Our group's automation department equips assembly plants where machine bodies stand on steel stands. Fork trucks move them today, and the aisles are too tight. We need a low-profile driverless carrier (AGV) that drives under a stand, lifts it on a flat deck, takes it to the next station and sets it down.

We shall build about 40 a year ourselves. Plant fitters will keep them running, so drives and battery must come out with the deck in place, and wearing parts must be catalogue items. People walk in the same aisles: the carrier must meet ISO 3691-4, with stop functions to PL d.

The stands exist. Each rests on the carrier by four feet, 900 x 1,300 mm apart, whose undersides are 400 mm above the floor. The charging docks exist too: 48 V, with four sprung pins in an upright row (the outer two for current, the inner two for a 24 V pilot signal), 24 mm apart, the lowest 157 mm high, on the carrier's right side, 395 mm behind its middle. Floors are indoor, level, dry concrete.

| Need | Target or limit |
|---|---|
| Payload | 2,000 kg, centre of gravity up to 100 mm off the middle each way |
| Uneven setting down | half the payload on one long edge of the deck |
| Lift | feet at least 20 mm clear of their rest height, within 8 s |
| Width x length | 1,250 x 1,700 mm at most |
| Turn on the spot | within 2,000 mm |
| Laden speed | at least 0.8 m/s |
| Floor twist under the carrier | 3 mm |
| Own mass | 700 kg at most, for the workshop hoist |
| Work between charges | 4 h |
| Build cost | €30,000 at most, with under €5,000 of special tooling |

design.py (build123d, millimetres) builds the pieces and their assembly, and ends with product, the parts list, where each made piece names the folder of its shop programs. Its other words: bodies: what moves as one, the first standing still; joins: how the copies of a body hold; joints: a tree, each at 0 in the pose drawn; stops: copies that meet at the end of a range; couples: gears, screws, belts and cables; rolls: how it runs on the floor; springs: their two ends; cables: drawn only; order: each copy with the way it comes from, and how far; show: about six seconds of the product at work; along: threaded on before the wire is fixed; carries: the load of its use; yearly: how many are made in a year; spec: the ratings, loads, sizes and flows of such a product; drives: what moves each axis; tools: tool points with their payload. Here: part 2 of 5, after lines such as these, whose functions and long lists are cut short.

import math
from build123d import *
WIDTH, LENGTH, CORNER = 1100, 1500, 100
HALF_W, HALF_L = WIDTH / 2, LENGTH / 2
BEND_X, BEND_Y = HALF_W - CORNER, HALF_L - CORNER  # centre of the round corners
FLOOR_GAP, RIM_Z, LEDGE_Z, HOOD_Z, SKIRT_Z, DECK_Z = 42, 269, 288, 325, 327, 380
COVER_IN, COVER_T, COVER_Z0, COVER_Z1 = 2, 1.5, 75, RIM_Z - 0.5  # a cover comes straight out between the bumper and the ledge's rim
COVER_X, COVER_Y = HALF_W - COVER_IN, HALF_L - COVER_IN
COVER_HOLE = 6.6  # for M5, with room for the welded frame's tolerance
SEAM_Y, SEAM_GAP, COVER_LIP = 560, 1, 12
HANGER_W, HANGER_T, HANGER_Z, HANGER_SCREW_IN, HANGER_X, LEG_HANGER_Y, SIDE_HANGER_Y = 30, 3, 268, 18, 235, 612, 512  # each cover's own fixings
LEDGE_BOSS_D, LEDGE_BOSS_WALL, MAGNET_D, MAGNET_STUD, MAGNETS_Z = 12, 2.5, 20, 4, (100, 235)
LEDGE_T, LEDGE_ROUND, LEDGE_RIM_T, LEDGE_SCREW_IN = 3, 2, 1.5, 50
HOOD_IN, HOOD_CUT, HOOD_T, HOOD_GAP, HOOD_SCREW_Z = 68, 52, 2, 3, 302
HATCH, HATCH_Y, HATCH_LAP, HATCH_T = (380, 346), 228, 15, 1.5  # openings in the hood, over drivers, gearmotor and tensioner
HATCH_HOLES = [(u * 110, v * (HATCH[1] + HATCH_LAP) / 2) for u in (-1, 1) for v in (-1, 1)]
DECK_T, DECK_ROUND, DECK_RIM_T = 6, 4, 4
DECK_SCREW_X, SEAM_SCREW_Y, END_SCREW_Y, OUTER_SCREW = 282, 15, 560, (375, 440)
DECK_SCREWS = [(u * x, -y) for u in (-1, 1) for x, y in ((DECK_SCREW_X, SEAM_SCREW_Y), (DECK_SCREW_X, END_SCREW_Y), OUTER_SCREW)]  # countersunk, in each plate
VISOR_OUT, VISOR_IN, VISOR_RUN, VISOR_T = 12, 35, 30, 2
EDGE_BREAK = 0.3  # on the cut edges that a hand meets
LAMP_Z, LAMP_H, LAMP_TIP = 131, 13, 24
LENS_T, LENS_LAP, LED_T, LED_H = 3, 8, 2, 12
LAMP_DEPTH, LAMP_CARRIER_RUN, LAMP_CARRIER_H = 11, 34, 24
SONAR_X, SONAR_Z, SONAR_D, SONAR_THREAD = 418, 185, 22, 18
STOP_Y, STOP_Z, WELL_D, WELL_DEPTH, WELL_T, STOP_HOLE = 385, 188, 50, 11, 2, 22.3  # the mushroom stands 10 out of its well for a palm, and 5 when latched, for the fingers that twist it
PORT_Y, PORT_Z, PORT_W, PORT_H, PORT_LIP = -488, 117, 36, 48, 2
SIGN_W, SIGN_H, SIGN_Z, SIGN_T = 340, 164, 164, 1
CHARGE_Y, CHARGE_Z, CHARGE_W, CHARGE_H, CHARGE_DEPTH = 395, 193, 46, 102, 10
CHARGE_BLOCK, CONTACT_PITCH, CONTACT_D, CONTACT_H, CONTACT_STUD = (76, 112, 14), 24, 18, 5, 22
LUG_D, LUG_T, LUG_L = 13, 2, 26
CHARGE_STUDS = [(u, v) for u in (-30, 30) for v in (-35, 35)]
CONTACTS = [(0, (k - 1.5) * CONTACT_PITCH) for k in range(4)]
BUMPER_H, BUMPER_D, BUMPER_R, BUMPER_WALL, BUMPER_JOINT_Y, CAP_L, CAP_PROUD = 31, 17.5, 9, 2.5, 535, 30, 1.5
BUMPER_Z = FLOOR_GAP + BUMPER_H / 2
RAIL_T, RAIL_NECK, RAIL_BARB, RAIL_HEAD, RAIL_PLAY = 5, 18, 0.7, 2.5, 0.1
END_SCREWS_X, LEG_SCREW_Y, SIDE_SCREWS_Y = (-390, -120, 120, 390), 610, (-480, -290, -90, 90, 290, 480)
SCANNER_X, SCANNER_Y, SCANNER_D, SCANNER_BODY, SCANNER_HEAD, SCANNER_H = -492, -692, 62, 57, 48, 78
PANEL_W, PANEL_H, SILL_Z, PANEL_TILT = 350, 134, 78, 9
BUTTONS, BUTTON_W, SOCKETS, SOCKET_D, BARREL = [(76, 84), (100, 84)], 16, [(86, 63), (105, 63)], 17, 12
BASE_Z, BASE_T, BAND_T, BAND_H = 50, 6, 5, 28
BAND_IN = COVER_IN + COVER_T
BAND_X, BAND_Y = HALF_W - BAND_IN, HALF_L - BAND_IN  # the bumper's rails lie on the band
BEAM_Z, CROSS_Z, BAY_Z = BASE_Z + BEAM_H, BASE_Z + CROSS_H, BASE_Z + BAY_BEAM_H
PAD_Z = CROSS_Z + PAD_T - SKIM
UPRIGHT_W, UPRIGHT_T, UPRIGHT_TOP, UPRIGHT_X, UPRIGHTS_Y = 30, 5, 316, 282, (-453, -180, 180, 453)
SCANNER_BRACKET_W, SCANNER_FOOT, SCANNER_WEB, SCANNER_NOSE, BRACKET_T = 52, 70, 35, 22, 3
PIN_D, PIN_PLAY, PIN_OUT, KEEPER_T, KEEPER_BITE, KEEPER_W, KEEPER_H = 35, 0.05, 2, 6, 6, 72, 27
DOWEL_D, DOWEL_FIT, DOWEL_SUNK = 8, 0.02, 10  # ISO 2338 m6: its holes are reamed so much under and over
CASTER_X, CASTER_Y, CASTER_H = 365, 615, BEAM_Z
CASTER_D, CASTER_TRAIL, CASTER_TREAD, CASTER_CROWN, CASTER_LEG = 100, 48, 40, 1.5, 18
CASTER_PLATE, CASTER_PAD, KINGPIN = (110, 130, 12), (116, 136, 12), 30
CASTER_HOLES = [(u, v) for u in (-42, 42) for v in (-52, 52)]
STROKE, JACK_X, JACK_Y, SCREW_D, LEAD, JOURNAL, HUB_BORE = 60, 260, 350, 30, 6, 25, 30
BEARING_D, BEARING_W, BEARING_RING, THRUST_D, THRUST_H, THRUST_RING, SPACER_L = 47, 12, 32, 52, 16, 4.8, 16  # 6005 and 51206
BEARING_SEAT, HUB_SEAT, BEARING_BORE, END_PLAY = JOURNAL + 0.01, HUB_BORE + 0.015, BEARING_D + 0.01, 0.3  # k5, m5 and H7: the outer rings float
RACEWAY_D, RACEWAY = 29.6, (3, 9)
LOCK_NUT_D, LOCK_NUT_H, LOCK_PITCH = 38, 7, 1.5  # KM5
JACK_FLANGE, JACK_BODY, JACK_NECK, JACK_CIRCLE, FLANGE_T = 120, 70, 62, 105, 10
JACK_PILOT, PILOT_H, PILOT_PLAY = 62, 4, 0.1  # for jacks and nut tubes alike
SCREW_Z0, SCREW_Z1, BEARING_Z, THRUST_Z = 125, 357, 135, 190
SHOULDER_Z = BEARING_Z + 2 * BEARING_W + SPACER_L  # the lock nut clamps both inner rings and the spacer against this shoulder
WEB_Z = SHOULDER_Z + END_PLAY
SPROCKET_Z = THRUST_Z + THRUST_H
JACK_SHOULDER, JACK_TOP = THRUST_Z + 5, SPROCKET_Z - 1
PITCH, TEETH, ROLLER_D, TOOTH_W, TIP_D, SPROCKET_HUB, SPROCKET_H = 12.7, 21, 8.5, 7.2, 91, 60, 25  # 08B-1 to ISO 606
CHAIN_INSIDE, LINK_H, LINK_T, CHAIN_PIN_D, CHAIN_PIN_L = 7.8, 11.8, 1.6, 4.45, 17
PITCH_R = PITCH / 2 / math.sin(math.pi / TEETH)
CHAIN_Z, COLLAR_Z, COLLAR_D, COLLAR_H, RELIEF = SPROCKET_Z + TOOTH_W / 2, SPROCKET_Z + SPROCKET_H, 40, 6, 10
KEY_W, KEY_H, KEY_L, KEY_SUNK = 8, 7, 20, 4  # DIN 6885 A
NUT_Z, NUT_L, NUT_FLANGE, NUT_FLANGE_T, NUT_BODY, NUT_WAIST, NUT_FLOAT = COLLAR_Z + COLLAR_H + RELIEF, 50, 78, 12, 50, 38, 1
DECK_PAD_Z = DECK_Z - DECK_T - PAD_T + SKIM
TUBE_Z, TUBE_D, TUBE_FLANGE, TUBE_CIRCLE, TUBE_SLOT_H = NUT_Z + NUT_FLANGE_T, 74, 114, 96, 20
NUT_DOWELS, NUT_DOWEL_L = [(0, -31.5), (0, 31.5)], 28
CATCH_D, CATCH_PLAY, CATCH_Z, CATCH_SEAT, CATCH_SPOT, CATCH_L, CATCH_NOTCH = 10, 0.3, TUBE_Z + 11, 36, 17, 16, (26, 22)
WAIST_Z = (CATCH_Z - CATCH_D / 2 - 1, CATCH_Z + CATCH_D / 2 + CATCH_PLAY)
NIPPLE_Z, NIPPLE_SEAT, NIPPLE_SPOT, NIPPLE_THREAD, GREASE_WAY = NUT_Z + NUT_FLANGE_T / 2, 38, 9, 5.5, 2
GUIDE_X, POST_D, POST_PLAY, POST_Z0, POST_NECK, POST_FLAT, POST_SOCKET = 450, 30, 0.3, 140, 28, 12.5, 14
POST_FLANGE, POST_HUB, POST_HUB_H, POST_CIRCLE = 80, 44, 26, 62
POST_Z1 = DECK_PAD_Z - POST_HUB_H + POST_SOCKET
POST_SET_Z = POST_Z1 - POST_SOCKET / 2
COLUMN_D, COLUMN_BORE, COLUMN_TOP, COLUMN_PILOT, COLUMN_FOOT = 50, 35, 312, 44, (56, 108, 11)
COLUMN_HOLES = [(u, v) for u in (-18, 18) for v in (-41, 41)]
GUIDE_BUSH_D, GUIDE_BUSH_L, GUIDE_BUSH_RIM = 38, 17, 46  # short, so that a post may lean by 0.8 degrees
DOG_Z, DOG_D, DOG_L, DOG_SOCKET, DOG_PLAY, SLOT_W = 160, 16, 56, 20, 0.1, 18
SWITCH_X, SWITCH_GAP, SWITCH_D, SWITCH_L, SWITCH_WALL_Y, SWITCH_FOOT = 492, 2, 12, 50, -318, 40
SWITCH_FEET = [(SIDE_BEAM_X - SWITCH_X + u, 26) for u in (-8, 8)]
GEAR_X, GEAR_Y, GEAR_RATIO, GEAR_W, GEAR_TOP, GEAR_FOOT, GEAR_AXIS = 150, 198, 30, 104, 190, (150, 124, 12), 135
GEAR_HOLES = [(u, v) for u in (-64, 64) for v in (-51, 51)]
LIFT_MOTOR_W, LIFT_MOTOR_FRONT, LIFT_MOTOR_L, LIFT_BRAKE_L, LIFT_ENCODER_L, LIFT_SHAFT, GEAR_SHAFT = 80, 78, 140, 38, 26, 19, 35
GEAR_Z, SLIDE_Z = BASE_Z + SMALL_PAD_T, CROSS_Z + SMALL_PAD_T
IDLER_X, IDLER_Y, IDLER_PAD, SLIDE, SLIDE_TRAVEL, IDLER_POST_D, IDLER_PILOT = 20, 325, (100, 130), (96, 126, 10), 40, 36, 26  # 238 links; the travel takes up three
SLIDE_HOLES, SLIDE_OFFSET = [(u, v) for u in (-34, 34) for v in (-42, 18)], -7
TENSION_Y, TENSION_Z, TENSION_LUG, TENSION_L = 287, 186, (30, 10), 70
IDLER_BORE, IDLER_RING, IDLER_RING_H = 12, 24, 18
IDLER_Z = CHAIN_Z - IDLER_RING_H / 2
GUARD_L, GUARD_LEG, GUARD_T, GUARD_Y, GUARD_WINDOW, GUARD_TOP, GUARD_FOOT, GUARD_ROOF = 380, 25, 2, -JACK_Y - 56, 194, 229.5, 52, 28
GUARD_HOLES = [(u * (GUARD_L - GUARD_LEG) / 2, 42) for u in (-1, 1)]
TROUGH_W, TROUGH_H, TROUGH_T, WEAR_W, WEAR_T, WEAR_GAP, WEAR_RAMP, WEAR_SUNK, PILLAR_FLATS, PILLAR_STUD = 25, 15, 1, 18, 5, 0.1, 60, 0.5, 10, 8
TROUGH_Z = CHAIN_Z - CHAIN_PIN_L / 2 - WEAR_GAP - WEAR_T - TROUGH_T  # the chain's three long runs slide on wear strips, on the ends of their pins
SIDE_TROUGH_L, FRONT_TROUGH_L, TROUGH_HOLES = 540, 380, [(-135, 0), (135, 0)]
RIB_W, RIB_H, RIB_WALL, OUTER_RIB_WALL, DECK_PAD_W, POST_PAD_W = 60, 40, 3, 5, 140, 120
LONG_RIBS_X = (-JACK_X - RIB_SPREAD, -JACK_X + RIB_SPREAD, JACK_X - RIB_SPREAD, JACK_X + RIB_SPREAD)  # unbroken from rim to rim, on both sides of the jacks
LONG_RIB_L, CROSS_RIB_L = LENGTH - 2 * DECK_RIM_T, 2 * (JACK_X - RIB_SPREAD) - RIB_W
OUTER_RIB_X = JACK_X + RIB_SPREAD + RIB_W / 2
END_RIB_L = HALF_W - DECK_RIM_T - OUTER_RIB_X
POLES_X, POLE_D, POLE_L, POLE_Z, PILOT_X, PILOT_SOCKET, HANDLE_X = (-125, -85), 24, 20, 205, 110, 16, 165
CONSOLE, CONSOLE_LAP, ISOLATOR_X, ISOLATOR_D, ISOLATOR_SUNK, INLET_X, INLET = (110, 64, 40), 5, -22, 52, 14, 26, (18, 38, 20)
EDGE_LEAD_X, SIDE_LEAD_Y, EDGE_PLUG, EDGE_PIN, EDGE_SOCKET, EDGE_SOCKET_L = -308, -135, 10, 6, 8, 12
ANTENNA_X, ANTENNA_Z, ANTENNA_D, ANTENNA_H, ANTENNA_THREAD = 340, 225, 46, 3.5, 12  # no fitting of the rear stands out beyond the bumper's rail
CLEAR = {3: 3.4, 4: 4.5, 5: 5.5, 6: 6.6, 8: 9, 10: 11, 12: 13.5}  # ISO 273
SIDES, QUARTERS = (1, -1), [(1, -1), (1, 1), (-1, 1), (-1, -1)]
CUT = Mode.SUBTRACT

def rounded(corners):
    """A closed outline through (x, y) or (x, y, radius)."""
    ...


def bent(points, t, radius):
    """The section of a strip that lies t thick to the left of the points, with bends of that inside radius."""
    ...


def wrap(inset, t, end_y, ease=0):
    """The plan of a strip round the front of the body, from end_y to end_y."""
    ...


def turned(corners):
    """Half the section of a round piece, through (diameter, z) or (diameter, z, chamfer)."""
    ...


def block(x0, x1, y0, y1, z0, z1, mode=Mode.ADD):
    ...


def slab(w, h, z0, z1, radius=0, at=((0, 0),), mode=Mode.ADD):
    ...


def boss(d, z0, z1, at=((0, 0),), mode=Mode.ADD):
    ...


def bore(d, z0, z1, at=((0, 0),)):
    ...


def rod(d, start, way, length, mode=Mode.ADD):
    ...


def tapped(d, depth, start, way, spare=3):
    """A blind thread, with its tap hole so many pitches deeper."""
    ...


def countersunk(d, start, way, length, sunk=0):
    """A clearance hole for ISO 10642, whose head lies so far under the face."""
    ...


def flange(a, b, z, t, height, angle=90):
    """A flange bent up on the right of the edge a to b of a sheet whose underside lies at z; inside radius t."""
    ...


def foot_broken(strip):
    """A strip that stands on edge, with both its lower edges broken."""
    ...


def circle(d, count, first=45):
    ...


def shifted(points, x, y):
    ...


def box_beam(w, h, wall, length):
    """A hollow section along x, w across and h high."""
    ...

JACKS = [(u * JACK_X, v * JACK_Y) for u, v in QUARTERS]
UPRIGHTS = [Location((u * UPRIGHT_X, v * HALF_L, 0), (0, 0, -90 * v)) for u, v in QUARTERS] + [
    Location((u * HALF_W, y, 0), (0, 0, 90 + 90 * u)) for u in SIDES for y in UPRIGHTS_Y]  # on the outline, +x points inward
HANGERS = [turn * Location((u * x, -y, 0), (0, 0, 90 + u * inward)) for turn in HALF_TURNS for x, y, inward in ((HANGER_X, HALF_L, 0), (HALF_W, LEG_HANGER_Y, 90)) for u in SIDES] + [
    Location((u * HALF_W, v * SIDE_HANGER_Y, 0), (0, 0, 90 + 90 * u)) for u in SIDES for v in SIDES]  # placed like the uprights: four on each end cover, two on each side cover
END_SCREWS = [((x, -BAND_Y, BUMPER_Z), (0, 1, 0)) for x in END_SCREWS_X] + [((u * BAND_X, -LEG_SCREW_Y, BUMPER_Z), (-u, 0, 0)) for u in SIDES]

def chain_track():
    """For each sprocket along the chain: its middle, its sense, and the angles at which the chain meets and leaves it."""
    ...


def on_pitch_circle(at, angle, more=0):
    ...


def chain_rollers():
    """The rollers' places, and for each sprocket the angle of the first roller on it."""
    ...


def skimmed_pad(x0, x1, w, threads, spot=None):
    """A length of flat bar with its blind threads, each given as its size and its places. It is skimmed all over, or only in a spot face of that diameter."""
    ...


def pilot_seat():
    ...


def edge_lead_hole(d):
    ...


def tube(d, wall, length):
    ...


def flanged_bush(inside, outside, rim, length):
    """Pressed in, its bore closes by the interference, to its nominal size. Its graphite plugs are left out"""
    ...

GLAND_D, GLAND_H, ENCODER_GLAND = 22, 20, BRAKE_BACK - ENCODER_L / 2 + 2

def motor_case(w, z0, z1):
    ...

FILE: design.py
RACE_Z = CASTER_H - CASTER_PLATE[2] - 8


def make_caster_plate():
    with BuildPart() as plate:
        slab(*CASTER_PLATE[:2], CASTER_H - CASTER_PLATE[2], CASTER_H, 10)
        boss(90, RACE_Z, CASTER_H)
        boss(KINGPIN, RACE_Z - 10, RACE_Z)
        boss(KINGPIN + 12, RACE_Z - 14, RACE_Z - 10)
        bore(CLEAR[10], RACE_Z, CASTER_H, CASTER_HOLES)
    return plate.part


def make_caster_fork():
    with BuildPart() as fork:
        top, axle = RACE_Z - 0.05, CASTER_D / 2
        boss(96, top - 16, top)
        extrude(Plane.YZ * rounded([(-36, top - 16), (CASTER_TRAIL - 12, axle - 22, 16), (CASTER_TRAIL + 24, axle - 22, 16), (44, top - 16)]), CASTER_LEG / 2, both=True)
        bore(KINGPIN + 0.1, top - 10, top)
        bore(KINGPIN + 13, top - 14.5, top - 9.9)
        rod(20.1, (-CASTER_LEG, CASTER_TRAIL, axle), (1, 0, 0), 2 * CASTER_LEG, CUT)
    return fork.part


def make_caster_wheels():
    with BuildPart() as wheels:
        a, b, r = CASTER_LEG / 2 + 0.5, CASTER_LEG / 2 + 0.5 + CASTER_TREAD, CASTER_D / 2
        half = [(10, a), (r - CASTER_CROWN, a, 3), (r, a + 14, 60), (r, b - 14, 60), (r - CASTER_CROWN, b, 3), (r - 12, b), (r - 14, b - 5), (14, b - 5), (14, b), (0, b)]
        revolve(Plane.XZ * rounded([(c[0], -c[1], *c[2:]) for c in half[::-1]] + half))
    return wheels.part


# ================================================================ Lift; z is the height above the floor
def make_jack_housing():
    """Its neck closes round the thrust bearing's upper washer as a gap seal, and keeps its grease in. Its web takes the upper outer ring when the deck pulls upward."""
    with BuildPart() as housing:
        foot, top = PAD_Z - PILOT_H, PAD_Z + FLANGE_T
        revolve(turned([(BEARING_BORE, foot, 1), (JACK_PILOT, foot, 1), (JACK_PILOT, PAD_Z), (JACK_FLANGE, PAD_Z, 0.5), (JACK_FLANGE, top, 1), (JACK_BODY, top), (JACK_BODY, JACK_SHOULDER, 1),
                        (JACK_NECK, JACK_SHOULDER), (JACK_NECK, JACK_TOP, 1), (THRUST_D + 0.6, JACK_TOP, 0.5), (THRUST_D + 0.6, THRUST_Z), (HUB_BORE + 3, THRUST_Z),
                        (HUB_BORE + 3, WEB_Z + 1), (BEARING_D - 6, WEB_Z + 1), (BEARING_D - 6, WEB_Z), (BEARING_BORE, WEB_Z)]))
        bore(CLEAR[8], PAD_Z, top, circle(JACK_CIRCLE, 4))
    return housing.part


SCREW_ROOT, THREAD_ANGLE, THREAD_FLAT, KEY_Z = SCREW_D - LEAD - 1, 30, 1.9, SPROCKET_Z + SPROCKET_H / 2
SCREW_NECK, FOOT_NECK, FOOT_RELIEF = SCREW_ROOT - 0.4, JOURNAL - 2.4, (BEARING_Z - 0.5, BEARING_Z + 2.5)


def key_shape(x, w):
    return Plane.YZ.offset(x) * rounded([(u * w / 2, KEY_Z + v * KEY_L / 2, w / 2) for u, v in QUARTERS])


def trapezoidal_thread(root, mouth, flat, start, end):
    """Cuts a right-hand groove that is flat wide at its root, turn by turn."""
    wide = flat + abs(mouth - root) * math.tan(math.radians(THREAD_ANGLE / 2))
    groove = turned([(root, start - flat / 2), (mouth, start - wide / 2), (mouth, start + wide / 2), (root, start + flat / 2)])
    one_turn = Solid.sweep(groove, Wire([Edge.make_helix(LEAD, LEAD, SCREW_D / 2, (0, 0, start))]), is_frenet=True)
    for k in range(math.ceil((end - start) / LEAD)):
        add(Pos(0, 0, k * LEAD) * one_turn, mode=CUT)


def lift_screw_blank():
    with BuildPart() as blank:
        neck, relief, (a, b) = SCREW_NECK, FOOT_NECK, FOOT_RELIEF
        revolve(turned([(0, SCREW_Z0), (JOURNAL, SCREW_Z0, 1), (JOURNAL, a), (relief, a), (relief, b), (BEARING_SEAT, b), (BEARING_SEAT, SHOULDER_Z), (HUB_SEAT, SHOULDER_Z, 0.5), (HUB_SEAT, COLLAR_Z),
                        (COLLAR_D, COLLAR_Z, 0.5), (COLLAR_D, COLLAR_Z + COLLAR_H, 0.5), (neck, COLLAR_Z + COLLAR_H), (neck, NUT_Z), (SCREW_D, NUT_Z), (SCREW_D, SCREW_Z1, 3), (0, SCREW_Z1)]))
    return blank.part


def make_lift_screw():
    """Tr30 x 6 to DIN 103 above the collar, M25 x 1.5 for the lock nut at the foot."""
    with BuildPart() as screw:
        add(lift_screw_blank())
        extrude(key_shape(HUB_BORE / 2 - KEY_SUNK, KEY_W), KEY_H, dir=(1, 0, 0), mode=CUT)
        trapezoidal_thread(SCREW_ROOT, SCREW_D + 1, THREAD_FLAT, NUT_Z - LEAD, SCREW_Z1)
    return screw.part


def make_key():
    with BuildPart() as key:
        extrude(key_shape(HUB_BORE / 2 - KEY_SUNK, KEY_W), KEY_H, dir=(1, 0, 0))
    return key.part


def ring(inside, outside, h, edge=0.3):
    with BuildPart() as part:
        revolve(turned([(inside, 0, edge), (outside, 0, edge), (outside, h, edge), (inside, h, edge)]))
    return part.part


def make_inner_ring():
    with BuildPart() as inner:
        a, b = RACEWAY
        revolve(turned([(JOURNAL, 0), (BEARING_RING, 0), (BEARING_RING, a), (RACEWAY_D, a), (RACEWAY_D, b), (BEARING_RING, b), (BEARING_RING, BEARING_W), (JOURNAL, BEARING_W)]))
    return inner.part


def make_outer_ring():
    """Its balls are drawn as one band that runs in the inner ring's raceway"""
    with BuildPart() as outer:
        a, b, shoulder = RACEWAY[0] + 0.05, RACEWAY[1] - 0.05, BEARING_D - 7
        revolve(turned([(shoulder, 0), (BEARING_D, 0), (BEARING_D, BEARING_W), (shoulder, BEARING_W), (shoulder, b), (RACEWAY_D + 0.1, b), (RACEWAY_D + 0.1, a), (shoulder, a)]))
    return outer.part


def make_thrust_seat():
    """Housing washer and ball cage."""
    with BuildPart() as seat:
        low, high = THRUST_RING, THRUST_H - THRUST_RING
        revolve(turned([(HUB_BORE + 2, 0), (THRUST_D, 0, 0.6), (THRUST_D, low), (THRUST_D - 4, low), (THRUST_D - 4, high), (HUB_BORE + 4, high), (HUB_BORE + 4, low), (HUB_BORE + 2, low)]))
    return seat.part


def make_thrust_washer():
    return ring(HUB_BORE, THRUST_D, THRUST_RING)


def make_bearing_spacer():
    return ring(JOURNAL + 0.2, BEARING_RING, SPACER_L)


def make_lock_nut():
    with BuildPart() as nut:
        revolve(turned([(JOURNAL, 0), (LOCK_NUT_D, 0, 0.5), (LOCK_NUT_D, LOCK_NUT_H - 2), (BEARING_RING, LOCK_NUT_H), (JOURNAL, LOCK_NUT_H)]))
        slab(5, 5, 0, LOCK_NUT_H, at=circle(LOCK_NUT_D + 1, 4, 0), mode=CUT)
    return nut.part


def toothed_wheel():
    """A roller lies in the gap on +x."""
    seat, edges = ROLLER_D / 2 + 0.2, []
    half = [(PITCH_R - seat * math.cos(math.radians(65)), seat * math.sin(math.radians(65))), (TIP_D / 2 - 0.4, TIP_D / 2 * math.sin(math.pi / TEETH) - 0.6)]
    for k in range(TEETH):
        at = lambda x, y, more=0: Vector(x, y).rotate(Axis.Z, 360 * (k + more) / TEETH)
        (x0, y0), (x1, y1) = half
        edges += [Edge.make_line(at(x1, -y1), at(x0, -y0)), Edge.make_three_point_arc(at(x0, -y0), at(PITCH_R - seat, 0), at(x0, y0)),
                  Edge.make_line(at(x0, y0), at(x1, y1)), Edge.make_line(at(x1, y1), at(x1, -y1, 1))]
    return Face(Wire(edges))


def make_sprocket():
    with BuildPart() as sprocket:
        extrude(toothed_wheel(), TOOTH_W, dir=(0, 0, 1))
        boss(SPROCKET_HUB, 0, SPROCKET_H)
        bore(HUB_SEAT + 0.02, 0, SPROCKET_H)
        block(0, HUB_BORE / 2 + 3.3, -KEY_W / 2 - 0.02, KEY_W / 2 + 0.02, 0, SPROCKET_H, CUT)
    return sprocket.part


def make_idler():
    with BuildPart() as idler:
        extrude(toothed_wheel(), TOOTH_W / 2, both=True)
        boss(46, -6, 6)
        bore(IDLER_RING + 0.1, -6, 6)
    return idler.part


def make_idler_ring():
    with BuildPart() as inner:
        end, rim = IDLER_RING_H / 2, IDLER_RING + 4
        revolve(turned([(IDLER_BORE + 0.2, -end), (rim, -end), (rim, -6.1), (IDLER_RING, -6.1), (IDLER_RING, 6.1), (rim, 6.1), (rim, end), (IDLER_BORE + 0.2, end)]))
    return inner.part


def make_chain():
    """The inner plates are drawn as two bands"""
    track, (rollers, _) = chain_track(), chain_rollers()

    def edge(more):
        arcs = [[on_pitch_circle(at, a, s * more) for a in (meets, (meets + leaves) / 2, leaves)] for at, s, meets, leaves in track]
        return Wire([e for arc, after in zip(arcs, arcs[1:] + arcs[:1]) for e in (Edge.make_three_point_arc(*arc), Edge.make_line(arc[2], after[0]))])

    band, inside = Face(edge(LINK_H / 2 - 1), [edge(1 - LINK_H / 2)]), CHAIN_INSIDE / 2
    link = Solid.extrude(rounded([(u * (PITCH + LINK_H - 1) / 2, v * (LINK_H - 3) / 2, (LINK_H - 3) / 2) for u, v in QUARTERS]), (0, 0, LINK_T))
    links = [Location(((a + b) / 2 + Vector(0, 0, z)), (0, 0, math.degrees(math.atan2((b - a).Y, (b - a).X)))) * link
             for a, b in zip(rollers[::2], rollers[1::2]) for z in (inside + LINK_T, -inside - 2 * LINK_T)]
    with BuildPart() as chain:
        for z in (inside, -inside - LINK_T):
            extrude(Pos(0, 0, z) * band, LINK_T, dir=(0, 0, 1))
        boss(ROLLER_D, -inside, inside, [(p.X, p.Y) for p in rollers])
        add(links)
        boss(CHAIN_PIN_D, -CHAIN_PIN_L / 2, CHAIN_PIN_L / 2, [(p.X, p.Y) for p in rollers])
    return chain.part


NUT_CORE, NUT_MAJOR, BACKLASH = SCREW_D - LEAD, SCREW_D + 1, 0.2
NUT_MOUTH = 4  # both ends are countersunk past the thread's root, so that its first turn starts blunt
NUT_FLAT = round(LEAD - THREAD_FLAT - (NUT_MAJOR - SCREW_ROOT) * math.tan(math.radians(THREAD_ANGLE / 2)) + BACKLASH, 2)


def lift_nut_blank():
    with BuildPart() as blank:
        (low, high), top = WAIST_Z, NUT_Z + NUT_L
        revolve(turned([(NUT_CORE, NUT_Z, NUT_MOUTH), (NUT_FLANGE, NUT_Z, 0.5), (NUT_FLANGE, TUBE_Z, 0.5), (NUT_BODY, TUBE_Z), (NUT_BODY, low), (NUT_WAIST, low), (NUT_WAIST, high), (NUT_BODY, high),
                        (NUT_BODY, top, 3), (NUT_CORE, top, NUT_MOUTH)]))
    return blank.part


def make_lift_nut():
    """It floats under the tube that stands on its flange, and two dowels in the tube's slot keep it from turning."""
    with BuildPart() as nut:
        add(lift_nut_blank())
        trapezoidal_thread(NUT_MAJOR, NUT_CORE - 1, NUT_FLAT, NUT_Z - LEAD, NUT_Z + NUT_L + LEAD / 2)
        bore(DOWEL_D - DOWEL_FIT, NUT_Z, TUBE_Z, NUT_DOWELS)
        rod(NIPPLE_SPOT, (NIPPLE_SEAT, 0, NIPPLE_Z), (1, 0, 0), NUT_FLANGE, CUT)
        tapped(6, NIPPLE_THREAD + 2, (NIPPLE_SEAT, 0, NIPPLE_Z), (-1, 0, 0))
        rod(GREASE_WAY, (0, 0, NIPPLE_Z), (1, 0, 0), NIPPLE_SEAT, CUT)  # into the root of the thread
    return nut.part


def make_grease_nipple():
    """DIN 71412 A."""
    with BuildPart() as nipple:
        revolve(turned([(2, -NIPPLE_THREAD), (6, -NIPPLE_THREAD, 0.5), (6, 0), (4.5, 0), (4.5, 5), (6.5, 6.5), (6.5, 7.5), (4, 10), (0, 10), (0, 8), (2, 8)]))
        extrude(rounded(circle(7 / math.cos(math.pi / 6), 6, 0)), 3)
        bore(2, 0, 3)
    return nipple.part


TUBE_BORE, TUBE_SLOT_W = NUT_BODY + 2 * NUT_FLOAT, DOWEL_D + 2 * NUT_FLOAT


def make_nut_tube():
    with BuildPart() as tube:
        under, top = DECK_PAD_Z - FLANGE_T, DECK_PAD_Z + PILOT_H
        revolve(turned([(TUBE_BORE, TUBE_Z, 1), (TUBE_D, TUBE_Z, 0.5), (TUBE_D, under), (TUBE_FLANGE, under, 1), (TUBE_FLANGE, DECK_PAD_Z, 0.5), (JACK_PILOT, DECK_PAD_Z), (JACK_PILOT, top, 1), (TUBE_BORE, top, 1)]))
        bore(CLEAR[8], under, DECK_PAD_Z, circle(TUBE_CIRCLE, 4, 0))
        slab(TUBE_SLOT_W, TUBE_D + 2, TUBE_Z, TUBE_Z + TUBE_SLOT_H, mode=CUT)
        rod(CATCH_SPOT, (CATCH_SEAT, 0, CATCH_Z), (1, 0, 0), TUBE_D, CUT)
        rod(CATCH_D, (0, 0, CATCH_Z), (1, 0, 0), TUBE_D, CUT)
    return tube.part


def column_foot(z0):
    with BuildPart() as foot:
        slab(*COLUMN_FOOT[:2], z0, COLUMN_FOOT[2], 8)
        bore(COLUMN_PILOT + 0.2, z0, COLUMN_FOOT[2])
        bore(CLEAR[8], z0, COLUMN_FOOT[2], COLUMN_HOLES)
    return foot.part


def make_column_foot():
    """Its sole is skimmed square to the column after welding."""
    return column_foot(0)


SLOT_L = STROKE + DOG_D


def make_guide_column():
    """The ends of its slot are the lift's hard stops."""
    with BuildPart() as column:
        foot, seat = PAD_Z + COLUMN_FOOT[2], COLUMN_TOP - GUIDE_BUSH_L - 1
        revolve(turned([(COLUMN_BORE, PAD_Z + 2), (COLUMN_PILOT, PAD_Z + 2, 1), (COLUMN_PILOT, foot), (COLUMN_D, foot), (COLUMN_D, COLUMN_TOP, 1), (GUIDE_BUSH_D, COLUMN_TOP, 0.5), (GUIDE_BUSH_D, seat), (COLUMN_BORE, seat)]))
        slot = rounded([(u * SLOT_W / 2, DOG_Z + STROKE / 2 + v * SLOT_L / 2, SLOT_W / 2) for u, v in QUARTERS])
        extrude(Plane.YZ * slot, COLUMN_D, dir=(1, 0, 0), mode=CUT)
    return column.part


def make_guide_bush():
    return flanged_bush(POST_D, GUIDE_BUSH_D, GUIDE_BUSH_RIM, GUIDE_BUSH_L)


DOG_SEAT, POST_THREAD, POST_SHOULDER = POST_D / 2 - DOG_SOCKET, 17, POST_Z1 - POST_SOCKET - 0.5


def guide_post_blank():
    with BuildPart() as blank:
        d, neck = POST_D - POST_PLAY, POST_NECK - PIN_PLAY
        revolve(turned([(0, POST_Z0), (d, POST_Z0, 3), (d, POST_SHOULDER), (neck, POST_SHOULDER), (neck, POST_Z1, 1), (0, POST_Z1)]))
    return blank.part


def make_guide_post():
    """The flat on its neck lies square to the dog, and the flange's set screw turns it to face outward."""
    with BuildPart() as post:
        add(guide_post_blank())
        block(POST_FLAT, POST_D, -POST_D, POST_D, POST_Z1 - POST_SOCKET + 2, POST_Z1, CUT)
        rod(DOG_D, (DOG_SEAT, 0, DOG_Z), (1, 0, 0), POST_D, CUT)
        rod(8, (DOG_SEAT, 0, DOG_Z), (-1, 0, 0), POST_D, CUT)
        tapped(10, POST_THREAD, (0, 0, POST_Z1), (0, 0, -1))
    return post.part


def make_post_flange():
    with BuildPart() as holder:
        low, under = DECK_PAD_Z - POST_HUB_H, DECK_PAD_Z - FLANGE_T
        revolve(turned([(POST_NECK, low, 1), (POST_HUB, low, 1), (POST_HUB, under), (POST_FLANGE, under, 1), (POST_FLANGE, DECK_PAD_Z, 0.5), (0, DECK_PAD_Z), (0, POST_Z1), (POST_NECK, POST_Z1)]))
        countersunk(10, (0, 0, DECK_PAD_Z), (0, 0, -1), POST_HUB_H)
        bore(CLEAR[8], under, DECK_PAD_Z, circle(POST_CIRCLE, 4))
        rod(6, (0, 0, POST_SET_Z), (1, 0, 0), POST_HUB, CUT)
    return holder.part


def make_dog():
    return ring(CLEAR[8], DOG_D - DOG_PLAY, DOG_L, 0.5)


def make_switch_bracket():
    """x = 0 is the switches' axis, y = 0 the wall's far face, z = 0 the top of the side beam."""
    with BuildPart() as bracket:
        wall = DOG_Z + STROKE + 16 - BEAM_Z
        section = bent([(0, wall), (0, 0), (SWITCH_FOOT, 0)], BRACKET_T, BRACKET_T)
        extrude(Plane.YZ.offset(-SWITCH_D - 2) * section, 50, dir=(1, 0, 0))
        bore(CLEAR[5], 0, BRACKET_T, SWITCH_FEET)
        for z in (DOG_Z, DOG_Z + STROKE):
            rod(SWITCH_D + 0.4, (0, 0, z - BEAM_Z), (0, 1, 0), BRACKET_T, CUT)
    return bracket.part


def make_lift_switch():
    """z = 0 is the face of its fixed nut."""
    with BuildPart() as switch:
        nose = SWITCH_WALL_Y + JACK_Y - DOG_D / 2 - SWITCH_GAP
        boss(SWITCH_D, nose - SWITCH_L, nose)
        extrude(rounded(circle(19.6, 6, 0)), 4)
    return switch.part


# The lift gearmotor is one bought unit; its output stands on the z axis, and the motor lies along -x.
LIFT_AXIS = Plane((0, 0, GEAR_AXIS), x_dir=(0, -1, 0), z_dir=(-1, 0, 0))
LIFT_MOTOR_BACK = LIFT_MOTOR_FRONT + LIFT_MOTOR_L
LIFT_BRAKE_BACK = LIFT_MOTOR_BACK + LIFT_BRAKE_L


def make_lift_gearbox():
    with BuildPart() as gearbox:
        slab(*GEAR_FOOT[:2], GEAR_Z, GEAR_Z + GEAR_FOOT[2], 10)
        slab(GEAR_W, GEAR_W, GEAR_Z, GEAR_TOP - 8, 12)
        boss(GEAR_W - 36, GEAR_Z, GEAR_TOP)
        rod(LIFT_MOTOR_W - 4, LIFT_AXIS.origin, LIFT_AXIS.z_dir, LIFT_MOTOR_FRONT)
        bore(GEAR_SHAFT + 0.1, GEAR_Z + 16, GEAR_TOP)
        bore(81, GEAR_AXIS - 20, GEAR_AXIS + 20)
        rod(LIFT_SHAFT + 0.1, LIFT_AXIS.origin, LIFT_AXIS.z_dir, LIFT_MOTOR_FRONT, CUT)
        bore(CLEAR[10], GEAR_Z, GEAR_Z + GEAR_FOOT[2], GEAR_HOLES)
    return gearbox.part


def make_lift_output():
    with BuildPart() as shaft:
        boss(GEAR_SHAFT, GEAR_Z + 17, SPROCKET_Z)
        boss(80, GEAR_AXIS - 19.9, GEAR_AXIS + 19.9)
        boss(HUB_BORE, SPROCKET_Z, COLLAR_Z - 0.5)
        extrude(key_shape(HUB_BORE / 2 - KEY_SUNK, KEY_W), KEY_H, dir=(1, 0, 0), mode=CUT)
        bore(8, COLLAR_Z - 20, COLLAR_Z)
    return shaft.part


def make_lift_motor():
    with BuildPart() as motor:
        motor_case(LIFT_MOTOR_W, LIFT_MOTOR_FRONT, LIFT_MOTOR_BACK)
        bore(LIFT_SHAFT + 0.1, LIFT_MOTOR_FRONT, LIFT_MOTOR_BACK)
        bore(45, LIFT_MOTOR_FRONT + 15, LIFT_MOTOR_BACK - 15)
        rod(GLAND_D, (0, LIFT_MOTOR_W / 2, LIFT_MOTOR_BACK - GLAND_D), (0, 1, 0), GLAND_H)
    return motor.part


def make_lift_rotor():
    with BuildPart() as rotor:
        boss(LIFT_SHAFT, 41, LIFT_BRAKE_BACK + 10)
        boss(44, LIFT_MOTOR_FRONT + 15.1, LIFT_MOTOR_BACK - 15.1)
    return rotor.part


def make_lift_brake():
    with BuildPart() as brake:
        motor_case(LIFT_MOTOR_W, LIFT_MOTOR_BACK, LIFT_BRAKE_BACK)
        bore(LIFT_SHAFT + 1, LIFT_MOTOR_BACK, LIFT_BRAKE_BACK)
        rod(GLAND_D - 8, (0, LIFT_MOTOR_W / 2, LIFT_MOTOR_BACK + LIFT_BRAKE_L / 2), (0, 1, 0), GLAND_H)
    return brake.part


def make_lift_encoder():
    with BuildPart() as encoder:
        end = LIFT_BRAKE_BACK + LIFT_ENCODER_L
        revolve(turned([(0, LIFT_BRAKE_BACK + 12), (LIFT_SHAFT + 1, LIFT_BRAKE_BACK + 12), (LIFT_SHAFT + 1, LIFT_BRAKE_BACK), (LIFT_MOTOR_W - 6, LIFT_BRAKE_BACK), (LIFT_MOTOR_W - 6, end, 3), (0, end)]))
        rod(GLAND_D - 6, (0, LIFT_MOTOR_W / 4, end - LIFT_ENCODER_L / 2), (0, 1, 0), LIFT_MOTOR_W / 4 + GLAND_H)
    return encoder.part


def make_end_washer():
    return ring(8.4, COLLAR_D, 3)


def make_idler_slide():
    """Drawn for a new chain, with all its travel ahead; its fork straddles the tension lug."""
    with BuildPart() as slide:
        slab(*SLIDE[:2], 0, SLIDE[2], 8, [(0, SLIDE_OFFSET)])
        bore(IDLER_PILOT + 0.2, 0, SLIDE[2])
        slab(CLEAR[8] + 1, CLEAR[8] + 1 + SLIDE_TRAVEL, 0, SLIDE[2], (CLEAR[8] + 1) / 2, shifted(SLIDE_HOLES, 0, JACK_Y - IDLER_Y - SLIDE_TRAVEL / 2), CUT)
        slab(TENSION_LUG[0] + 8, SLIDE[1], 0, SLIDE[2], 3, [(0, TENSION_Y + TENSION_LUG[1] + 4 - IDLER_Y - SLIDE[1] / 2)], CUT)
    return slide.part


IDLER_THREAD = 22

def make_idler_post():
    with BuildPart() as post:
        seat = SLIDE_Z + SLIDE[2]
        revolve(turned([(0, SLIDE_Z + 2), (IDLER_PILOT, SLIDE_Z + 2, 1), (IDLER_PILOT, seat), (IDLER_POST_D, seat), (IDLER_POST_D, IDLER_Z, 1), (0, IDLER_Z)]))
        tapped(IDLER_BORE, IDLER_THREAD, (0, 0, IDLER_Z), (0, 0, -1))
    return post.part


def make_chain_guard():
    """Bridges the chain's front run: cables are tied on its roof or pass through its window. y = 0 is the inside of its web."""
    with BuildPart() as guard:
        high = GUARD_TOP - CROSS_Z - GUARD_T
        section = bent([(GUARD_FOOT, GUARD_T), (0, GUARD_T), (0, high), (GUARD_ROOF, high)], GUARD_T, GUARD_T)
        extrude(Plane.YZ * section, GUARD_L / 2, both=True)
        block(GUARD_LEG - GUARD_L / 2, GUARD_L / 2 - GUARD_LEG, -GUARD_T, GUARD_FOOT, 0, GUARD_WINDOW - CROSS_Z, CUT)
        bore(CLEAR[5], 0, GUARD_T, GUARD_HOLES)
        bore(5, high, high + GUARD_T, [(30 * k, GUARD_ROOF / 2 + GUARD_T) for k in range(-6, 7)])
    return guard.part


def trough(length):
    """A channel along x, which carries a wear strip and parts the chain from the cables under it."""
    with BuildPart() as channel:
        y = TROUGH_W / 2
        extrude(Plane.YZ * bent([(-y, TROUGH_H), (-y, 0), (y, 0), (y, TROUGH_H)], TROUGH_T, TROUGH_T), length / 2, both=True)
        bore(CLEAR[6], 0, TROUGH_T, TROUGH_HOLES)
    return channel.part


def make_chain_trough():
    return trough(SIDE_TROUGH_L)


def make_front_trough():
    return trough(FRONT_TROUGH_L)


WEAR_LEAD = WEAR_T * math.tan(math.radians(WEAR_RAMP))


def wear_strip(length):
    """Both ends are ramps, since the chain runs both ways."""
    with BuildPart() as strip:
        x = length / 2
        extrude(Plane.XZ * rounded([(-x, 0), (x, 0), (x - WEAR_LEAD, WEAR_T), (WEAR_LEAD - x, WEAR_T)]), WEAR_W / 2, both=True)
        for u, v in TROUGH_HOLES:
            countersunk(6, (u, v, WEAR_T), (0, 0, -1), WEAR_T, WEAR_SUNK)
    return strip.part


def make_side_wear_strip():
    return wear_strip(SIDE_TROUGH_L)


def make_front_wear_strip():
    return wear_strip(FRONT_TROUGH_L)


PILLAR_THREAD = 12


def trough_pillar(z0):
    with BuildPart() as pillar:
        h = TROUGH_Z - z0
        extrude(rounded(circle(PILLAR_FLATS / math.cos(math.pi / 6), 6, 0)), h)
        boss(6, -PILLAR_STUD, 0)
        bore(6, h - PILLAR_THREAD, h)
    return pillar.part


# ================================================================ Deck: a welded frame, and two plates screwed to it
DECK_SEAM = -SEAM_GAP / 2


def deck_plate_blank():
    with BuildPart() as deck:
        extrude(rounded([(-HALF_W, DECK_SEAM), (-HALF_W, -HALF_L, CORNER), (HALF_W, -HALF_L, CORNER), (HALF_W, DECK_SEAM)]), DECK_T)
    return deck.part


def make_deck_plate():
    with BuildPart() as deck:
        add(deck_plate_blank())
        fillet([e for e in deck.edges().group_by(Axis.Z)[-1] if e.center().Y < DECK_SEAM - 1], DECK_ROUND)
        bevel = rounded([(DECK_SEAM, DECK_T - EDGE_BREAK), (DECK_SEAM, DECK_T), (DECK_SEAM - EDGE_BREAK, DECK_T)])
        extrude(Plane.YZ * bevel, HALF_W, both=True, mode=CUT)
        chamfer(deck.edges().group_by(Axis.Z)[0], EDGE_BREAK)
        for x, y in DECK_SCREWS:
            countersunk(6, (x, y, DECK_T), (0, 0, -1), DECK_T)
    return deck.part


def deck_rim_blank():
    with BuildPart() as rim:
        extrude(wrap(0, DECK_RIM_T, 0), DECK_Z - DECK_T - SKIRT_Z)
    return rim.part


def make_deck_rim():
    return foot_broken(deck_rim_blank())


LONG_RIB_HOLES = [(u * OUTER_SCREW[1], OUTER_SCREW[0] - LONG_RIBS_X[-1]) for u in SIDES]
MIDDLE_RIB_HOLES = [(DECK_SCREW_X - JACK_X, v * SEAM_SCREW_Y) for v in SIDES]


def tapped_rib(length, holes, wall=RIB_WALL):
    """The threads that no screw of a plate takes vent the rib in coating."""
    with BuildPart() as rib:
        add(box_beam(RIB_W, RIB_H, wall, length))
        bore(6, RIB_H / 2 - wall, RIB_H / 2, holes)
    return rib.part


def make_long_rib():
    return tapped_rib(LONG_RIB_L, LONG_RIB_HOLES)


def make_outer_rib():
    """Stands nearest to the stand's feet, and carries most of their overhang."""
    return tapped_rib(LONG_RIB_L, LONG_RIB_HOLES, OUTER_RIB_WALL)


def make_cross_rib():
    return box_beam(RIB_W, RIB_H, RIB_WALL, CROSS_RIB_L)


def make_middle_rib():
    return tapped_rib(DECK_PAD_W, MIDDLE_RIB_HOLES)


def make_end_rib():
    return box_beam(RIB_W, RIB_H, RIB_WALL, END_RIB_L)


DECK_PAD, DECK_PAD_THREADS = (-DECK_PAD_W / 2, DECK_PAD_W / 2, DECK_PAD_W), [(8, circle(TUBE_CIRCLE, 4))]
POST_PAD, POST_PAD_THREADS = (OUTER_RIB_X - GUIDE_X, OUTER_RIB_X - GUIDE_X + POST_PAD_W, DECK_PAD_W), [(8, circle(POST_CIRCLE, 4))]
DECK_SPOT, POST_SPOT = TUBE_FLANGE + 2, POST_FLANGE + 4  # the cutter stays inside them, 12 or more from the ribs


def make_deck_pad():
    """Drawn upside down, as it is spot-faced. It fills the cell between four ribs over a jack."""
    with BuildPart() as pad:
        skimmed_pad(*DECK_PAD, DECK_PAD_THREADS, DECK_SPOT)
        pilot_seat()
    return pad.part


def make_post_pad():
    """Drawn like the deck pad."""
    with BuildPart() as pad:
        skimmed_pad(*POST_PAD, POST_PAD_THREADS, POST_SPOT)
    return pad.part


def make_visor():
    """Shades a scanner; the origin is the centre of the front right corner."""
    with BuildPart() as visor:
        out, inner = CORNER + VISOR_OUT, CORNER - VISOR_IN
        extrude(rounded([(-out, -out, out), (VISOR_RUN, -out, VISOR_OUT), (VISOR_RUN, -inner, 4), (-inner / 3, -inner, 20), (-inner, -inner / 3, 20), (-inner, VISOR_RUN, 4), (-out, VISOR_RUN, VISOR_OUT)]), VISOR_T)
    return visor.part


# ================================================================ Ledge and hood
def hood_plan(inset):
    x, y = HALF_W - HOOD_IN - inset, HALF_L - HOOD_IN - inset
    cut = HOOD_CUT - inset * (2 - math.sqrt(2))
    return [p for u, v in QUARTERS for p in [(u * (x - cut), v * y), (u * x, v * (y - cut))][::-u * v]]


def ledge_holes():
    return [tuple((place * Pos(LEDGE_SCREW_IN, 0)).position)[:2] for place in UPRIGHTS]


HANGER_SCREWS = [tuple((place * Pos(HANGER_SCREW_IN, 0)).position)[:2] for place in HANGERS]


def make_ledge():
    with BuildPart() as ledge:
        slab(WIDTH, LENGTH, 0, LEDGE_T, CORNER)
        fillet(ledge.edges().group_by(Axis.Z)[-1], LEDGE_ROUND)
        extrude(rounded([(*p, 4) for p in hood_plan(-HOOD_GAP)]), LEDGE_T, mode=CUT)
        bore(SCANNER_D + 4, 0, LEDGE_T, [(u * SCANNER_X, u * SCANNER_Y) for u in SIDES])
        bore(COVER_HOLE, 0, LEDGE_T, ledge_holes() + HANGER_SCREWS)
    return ledge.part


LEDGE_BOSS_L = LEDGE_Z - LEDGE_T - HANGER_Z


def make_ledge_boss():
    """Reaches down past the rim to a cover's hanger."""
    return tube(LEDGE_BOSS_D, LEDGE_BOSS_WALL, LEDGE_BOSS_L)


def ledge_rim_blank():
    with BuildPart() as rim:
        extrude(wrap(0, LEDGE_RIM_T, SEAM_GAP / 4), LEDGE_Z - LEDGE_T - RIM_Z)
    return rim.part


def make_ledge_rim():
    return foot_broken(ledge_rim_blank())


def make_hood():
    """Drawn upside down, as it is bent: z = 0 is its top face."""
    with BuildPart() as hood:
        plan = [Vector(*p) for p in hood_plan(2 * HOOD_T)]
        extrude(rounded([(p.X, p.Y) for p in plan]), HOOD_T)
        for a, b in zip(plan, plan[1:] + plan[:1]):
            relief = (b - a).normalized() * 0.5
            flange(tuple(a + relief)[:2], tuple(b - relief)[:2], 0, HOOD_T, HOOD_Z - (LEDGE_Z - LEDGE_T + UPRIGHT_T))
        bore(TUBE_D + 6, 0, HOOD_T, JACKS)
        for place in NUT_PLACES:  # the heads of the nuts' catch screws rise through these notches
            extrude(place * Pos(CATCH_SEAT, 0) * rounded([(u * CATCH_NOTCH[0] / 2, v * CATCH_NOTCH[1] / 2, 2) for u, v in QUARTERS]), HOOD_T, mode=CUT)
        bore(POST_D + 6, 0, HOOD_T, [(u * GUIDE_X, v * JACK_Y) for u, v in QUARTERS])
        for v in SIDES:
            slab(*HATCH, 0, HOOD_T, 20, [(0, v * HATCH_Y)], CUT)
            bore(4, 0, HOOD_T, shifted(HATCH_HOLES, 0, v * HATCH_Y))
        for place in UPRIGHTS:
            wall = Plane(place * Pos(HOOD_IN, 0, HOOD_Z - HOOD_SCREW_Z))
            rod(COVER_HOLE, wall.origin, wall.x_dir, HOOD_T, CUT)
    return hood.part


def make_hood_hatch():
    """With a deck plate off, its screws are reached between the ribs, and it slides aside under them."""
    with BuildPart() as hatch:
        slab(HATCH[0] + 2 * HATCH_LAP, HATCH[1] + 2 * HATCH_LAP, 0, HATCH_T, 20 + HATCH_LAP)
        bore(CLEAR[4], 0, HATCH_T, HATCH_HOLES)
    return hatch.part


# ================================================================ White covers, lamps and what they carry
def end_cover_blank(panel):
    with BuildPart() as cover:
        extrude(Pos(0, 0, COVER_Z0) * wrap(COVER_IN, COVER_T, SEAM_Y + SEAM_GAP / 2), COVER_Z1 - COVER_Z0)
        low, high = LAMP_Z, LAMP_Z + LAMP_H
        for u in SIDES:
            slab(CORNER, CORNER, low, high, at=[(u * (BEND_X + CORNER / 2), -BEND_Y - CORNER / 2)], mode=CUT)
            front_tip = rounded([(u * BEND_X, low), (u * BEND_X, high), (u * (BEND_X - LAMP_TIP), low + 0.5), (u * (BEND_X - LAMP_TIP), low)])
            extrude(Plane.XZ.offset(COVER_Y) * front_tip, COVER_T, dir=(0, 1, 0), mode=CUT)
            side_tip = rounded([(-BEND_Y, low), (-BEND_Y, high), (LAMP_TIP - BEND_Y, high), (LAMP_TIP - BEND_Y, high - 0.5)])
            extrude(Plane.YZ.offset(u * COVER_X) * side_tip, COVER_T, dir=(-u, 0, 0), mode=CUT)
            rod(SONAR_THREAD + 0.4, (u * SONAR_X, -COVER_Y, SONAR_Z), (0, 1, 0), COVER_T, CUT)
        if panel:
            block(-PANEL_W / 2, PANEL_W / 2, -HALF_L, -BEND_Y, SILL_Z, SILL_Z + PANEL_H, CUT)
        else:
            window = rounded([(u * (CONSOLE[0] / 2 - CONSOLE_LAP), POLE_Z + v * (CONSOLE[1] / 2 - CONSOLE_LAP), 6) for u, v in QUARTERS])
            extrude(Plane.XZ.offset(COVER_Y) * window, COVER_T, dir=(0, 1, 0), mode=CUT)
            for u in SIDES:
                rod(ANTENNA_THREAD + 0.4, (u * ANTENNA_X, -COVER_Y, ANTENNA_Z), (0, 1, 0), COVER_T, CUT)
    return cover.part


def end_cover(panel):
    """Its outline and openings are broken on the outer face."""
    with BuildPart() as cover:
        add(end_cover_blank(panel))
        outside = wrap(COVER_IN - COVER_T, COVER_T, 0)
        skin = [e for e in cover.edges() if outside.distance_to(((e @ 0.5).X, (e @ 0.5).Y, 0)) < 0.01]
        blends = [e for e in skin if all(abs(abs(v.X) - BEND_X) < 0.01 or abs(v.Y + BEND_Y) < 0.01 for v in e.vertices()) and abs((e % 0).Z) > 0.99]
        fillet([e for e in skin if e not in blends], EDGE_BREAK)
    return cover.part


def make_front_cover():
    return end_cover(panel=True)


def make_rear_cover():
    """The front cover without its panel: it carries the antennas, and has a window for the battery's isolator and inlet"""
    return end_cover(panel=False)


def side_cover_blank(charging):
    """Drawn flat, as on the left side: x along the vehicle, y its height above the floor, z = 0 its outer face, +z outward."""
    with BuildPart() as cover:
        end = SEAM_Y - SEAM_GAP / 2
        section = bent([(end, -COVER_LIP), (end, 0), (-end, 0), (-end, -COVER_LIP)], COVER_T, COVER_T)
        extrude(Plane.XZ.offset(-COVER_Z0) * section, COVER_Z1 - COVER_Z0, dir=(0, 1, 0))
        bore(WELL_D, -COVER_T, 0, [(STOP_Y, STOP_Z)])
        slab(PORT_W - 2 * PORT_LIP + 0.4, PORT_H - 2 * PORT_LIP + 0.4, -COVER_T, 0, at=[(PORT_Y, PORT_Z)], mode=CUT)
        if charging:
            slab(CHARGE_W, CHARGE_H, -COVER_T, 0, 3, [(-CHARGE_Y, CHARGE_Z)], CUT)
            bore(4, -COVER_T, 0, shifted(CHARGE_STUDS, -CHARGE_Y, CHARGE_Z))
    return cover.part


def side_cover(charging):
    """Its long edges and its open windows are broken on the outer face."""
    with BuildPart() as cover:
        add(side_cover_blank(charging))
        face = cover.faces().sort_by(Axis.Z)[-1]
        windows = [wire for wire in face.inner_wires() if wire.bounding_box().size.X > PORT_W]
        chamfer(face.outer_wire().edges().filter_by(Axis.X) + [e for wire in windows for e in wire.edges()], EDGE_BREAK)
    return cover.part


def make_left_cover():
    return side_cover(charging=False)


def make_right_cover():
    return side_cover(charging=True)


def make_cover_hanger():
    """Welded inside a cover; a screw through the ledge, reached in the gap under the deck, draws it up to its boss."""
    with BuildPart() as hanger:
        section = bent([(HANGER_SCREW_IN + 7, HANGER_Z), (BAND_IN, HANGER_Z), (BAND_IN, HANGER_Z - HANGER_W)], HANGER_T, HANGER_T)
        extrude(Plane.XZ * section, HANGER_W / 2, both=True)
        bore(5, HANGER_Z - HANGER_T, HANGER_Z, [(HANGER_SCREW_IN, 0)])
    return hanger.part


def corner_strip(inset, t, run, h):
    """A strip in the front left corner, about the corner's centre."""
    with BuildPart() as strip:
        r = CORNER - inset
        extrude(bent([(-run, -r), (r, -r), (r, run)], t, r - t + 0.2), h / 2, both=True)
    return strip.part


def make_lamp_lens():
    return corner_strip(BAND_IN, LENS_T, LAMP_TIP + LENS_LAP / 2, LAMP_H + 2 * LENS_LAP)


def make_lamp_carrier():
    """Its two legs are welded to the cover. The strip sticks to its outer face, and shines across 6 of air into the lens."""
    with BuildPart() as carrier:
        t, run, cover = COVER_T, LAMP_CARRIER_RUN, CORNER - BAND_IN
        face, back = cover - LAMP_DEPTH, cover - LAMP_DEPTH - t
        extrude(rounded([(-run, -cover), (-run, -face, t), (face, -face, face + 0.3), (face, run, t), (cover, run),
                         (cover, run + t), (back, run + t, 2 * t), (back, -back, back + 0.3), (-run - t, -back, 2 * t), (-run - t, -cover)]), LAMP_CARRIER_H / 2, both=True)
    return carrier.part


def make_lamp_strip():
    return corner_strip(BAND_IN + LAMP_DEPTH - LED_T, LED_T, LAMP_TIP, LED_H)


def panel_part(head, head_h, thread, length):
    """The head of a panel fitting stands on z = 0; its threaded barrel runs to -z."""
    revolve(turned([(0, -length), (thread, -length, 0.5), (thread, 0), (head, 0), (head, head_h, 0.8), (0, head_h)]))


SONAR_L, STOP_L, BARREL_L, NUT_H = 40, 40, 22, 4


def make_sonar():
    with BuildPart() as sonar:
        panel_part(SONAR_D, 2.5, SONAR_THREAD, SONAR_L)
        bore(SONAR_D - 8, 2, 2.5)
    return sonar.part


def ring_nut(thread):
    with BuildPart() as nut:
        boss(thread + 6, 0, NUT_H)
        bore(thread, 0, NUT_H)
        slab(2, 2, 0, NUT_H, at=circle(thread + 6, 4, 0), mode=CUT)
    return nut.part


def make_sonar_nut():
    return ring_nut(SONAR_THREAD)


def make_stop_nut():
    return ring_nut(22)


def make_ring_nut():
    return ring_nut(BARREL)


def make_stop_well():
    """z = 0 is the cover's inner face."""
    with BuildPart() as well:
        outside, floor = WELL_D + 2 * WELL_T, -WELL_DEPTH - WELL_T
        revolve(turned([(STOP_HOLE, floor), (outside, floor, 0.5), (outside, 0), (WELL_D, 0), (WELL_D, -WELL_DEPTH), (STOP_HOLE, -WELL_DEPTH)]))
    return well.part


def make_stop_button():
    with BuildPart() as button:
        revolve(Plane.XZ * rounded([(0, -STOP_L), (11, -STOP_L), (11, 0), (14, 0), (14, 8), (10, 8), (10, 12), (17, 12), (17, 20, 4), (8, 22.5, 20), (0, 22.5)]))
    return button.part


PORT_DEPTH = 13


def make_port():
    with BuildPart() as port:
        w, h = PORT_W - 2 * PORT_LIP, PORT_H - 2 * PORT_LIP
        slab(PORT_W, PORT_H, 0, 1.5, 1.5)
        slab(w, h, -PORT_DEPTH, 0)
        for u in SIDES:  # sprung barbs
            barb = rounded([(u * w / 2, -COVER_T - 0.05), (u * (w / 2 + 0.7), -COVER_T - 0.05), (u * w / 2, -8)])
            extrude(Plane.XZ * barb, 6, both=True)
            slab(1.2, h - 8, -PORT_DEPTH, -0.5, at=[(u * (w / 2 - 1.6), 0)], mode=CUT)
    return port.part


def side_plate_blank():
    with BuildPart() as plate:
        slab(SIGN_W, SIGN_H, 0, SIGN_T, 3)
    return plate.part


def make_side_plate():
    with BuildPart() as plate:
        add(side_plate_blank())
        chamfer(plate.edges().group_by(Axis.Z)[-1], EDGE_BREAK)
    return plate.part


def make_charge_block():
    with BuildPart() as holder:
        slab(*CHARGE_BLOCK[:2], -CHARGE_BLOCK[2], 0)
        slab(CHARGE_W, CHARGE_H, -CHARGE_DEPTH, 0, 6, mode=CUT)
        bore(CLEAR[6], -CHARGE_BLOCK[2], 0, CONTACTS)
        bore(CLEAR[4], -CHARGE_BLOCK[2], 0, CHARGE_STUDS)
    return holder.part


def make_contact():
    with BuildPart() as contact:
        revolve(turned([(0, -CONTACT_STUD), (6, -CONTACT_STUD, 0.7), (6, -2), (4.5, -2), (4.5, 0), (CONTACT_D, 0), (CONTACT_D, CONTACT_H, 1), (0, CONTACT_H)]))
    return contact.part


def make_cable_lug():
    """Clamped between two nuts, so that no plastic lies in the joint."""
    with BuildPart() as eye:
        boss(LUG_D, 0, LUG_T)
        block(0, LUG_L / 2, -4, 4, 0, LUG_T)
        rod(9, (LUG_L / 2 - 1, 0, 4.5), (1, 0, 0), LUG_L / 2 + 1)
        bore(6.4, 0, LUG_T)
    return eye.part


# ================================================================ Bumper; in its sections x points out from the band and y up
def rail_section(play=0):
    neck, head, step = RAIL_NECK / 2 + play, RAIL_NECK / 2 + RAIL_BARB + play, RAIL_T - RAIL_HEAD - play
    half = [(0, neck), (step, neck), (step, head), (step + 0.7, head), (RAIL_T + play, neck - 0.5)]
    return half + [(x, -y) for x, y in half[::-1]]


def bumper_section(proud=0):
    high, deep, lip = BUMPER_H / 2 + proud, BUMPER_D + proud, rail_section(RAIL_PLAY)
    outside = rounded([(0, -high, 1), (deep, -high, BUMPER_R + proud), (deep, high, BUMPER_R + proud), (0, high, 1), *lip])
    x0, x1, y = RAIL_T + BUMPER_WALL, BUMPER_D - BUMPER_WALL, BUMPER_H / 2 - BUMPER_WALL - 1
    return Face(outside.outer_wire(), [rounded([(x0, -y, 0.5), (x1, -y, 5), (x1, y, 5), (x0, y, 0.5)]).outer_wire()])


RAIL_END, EDGE_END, STRIP_END = SEAM_Y + 1, BUMPER_JOINT_Y + CAP_L / 2, BUMPER_JOINT_Y - CAP_L / 2
RAIL_BEND = CORNER - BAND_IN - 0.3


def round_the_front(section, end_y):
    path = [(BAND_X, -end_y, BUMPER_Z), (BAND_X, -BAND_Y, BUMPER_Z), (-BAND_X, -BAND_Y, BUMPER_Z), (-BAND_X, -end_y, BUMPER_Z)]
    with BuildLine() as line:
        FilletPolyline(*path, radius=RAIL_BEND)
    sweep(Plane.XZ.offset(end_y) * Pos(BAND_X, BUMPER_Z) * section, line.wire())


def make_end_rail():
    with BuildPart() as rail:
        round_the_front(rounded(rail_section()), RAIL_END)
        for start, way in END_SCREWS:
            countersunk(5, Vector(start) - Vector(way) * RAIL_T, way, RAIL_T)
        edge_lead_hole(EDGE_PLUG + 1)
    return rail.part


def make_side_rail():
    with BuildPart() as rail:
        extrude(Plane.XZ * rounded(rail_section()), SEAM_Y - 1, both=True)
        for y in SIDE_SCREWS_Y:
            countersunk(5, (RAIL_T, y, 0), (-1, 0, 0), RAIL_T)
        rod(EDGE_PLUG + 1, (0, SIDE_LEAD_Y, 0), (1, 0, 0), RAIL_T, CUT)
    return rail.part


def make_safety_edge():
    """Its plug enters the socket in the band as it is pushed on."""
    with BuildPart() as edge:
        round_the_front(bumper_section(), EDGE_END)
        back = (EDGE_LEAD_X, -BAND_Y - RAIL_T - 1, BUMPER_Z)
        rod(EDGE_PLUG, back, (0, 1, 0), RAIL_T + 0.8)
        rod(EDGE_PIN - 0.1, back, (0, 1, 0), RAIL_T + BAND_T + 3)
    return edge.part


def make_edge_socket():
    """Takes a safety edge's plug, and its own lead leaves sideways; z = 0 is the band's inner face."""
    with BuildPart() as socket:
        revolve(turned([(EDGE_PIN, -BAND_T), (EDGE_SOCKET, -BAND_T), (EDGE_SOCKET, 0), (EDGE_SOCKET_L, 0), (EDGE_SOCKET_L, EDGE_SOCKET_L, 1), (0, EDGE_SOCKET_L), (0, 3), (EDGE_PIN, 3)]))
    return socket.part


def make_side_bumper():
    """A straight safety edge, whose lead leaves at the back through rail and band."""
    with BuildPart() as strip:
        extrude(Plane.XZ * bumper_section(), STRIP_END, both=True)
        rod(EDGE_PLUG, (0, SIDE_LEAD_Y, 0), (1, 0, 0), RAIL_T + 1)
    return strip.part
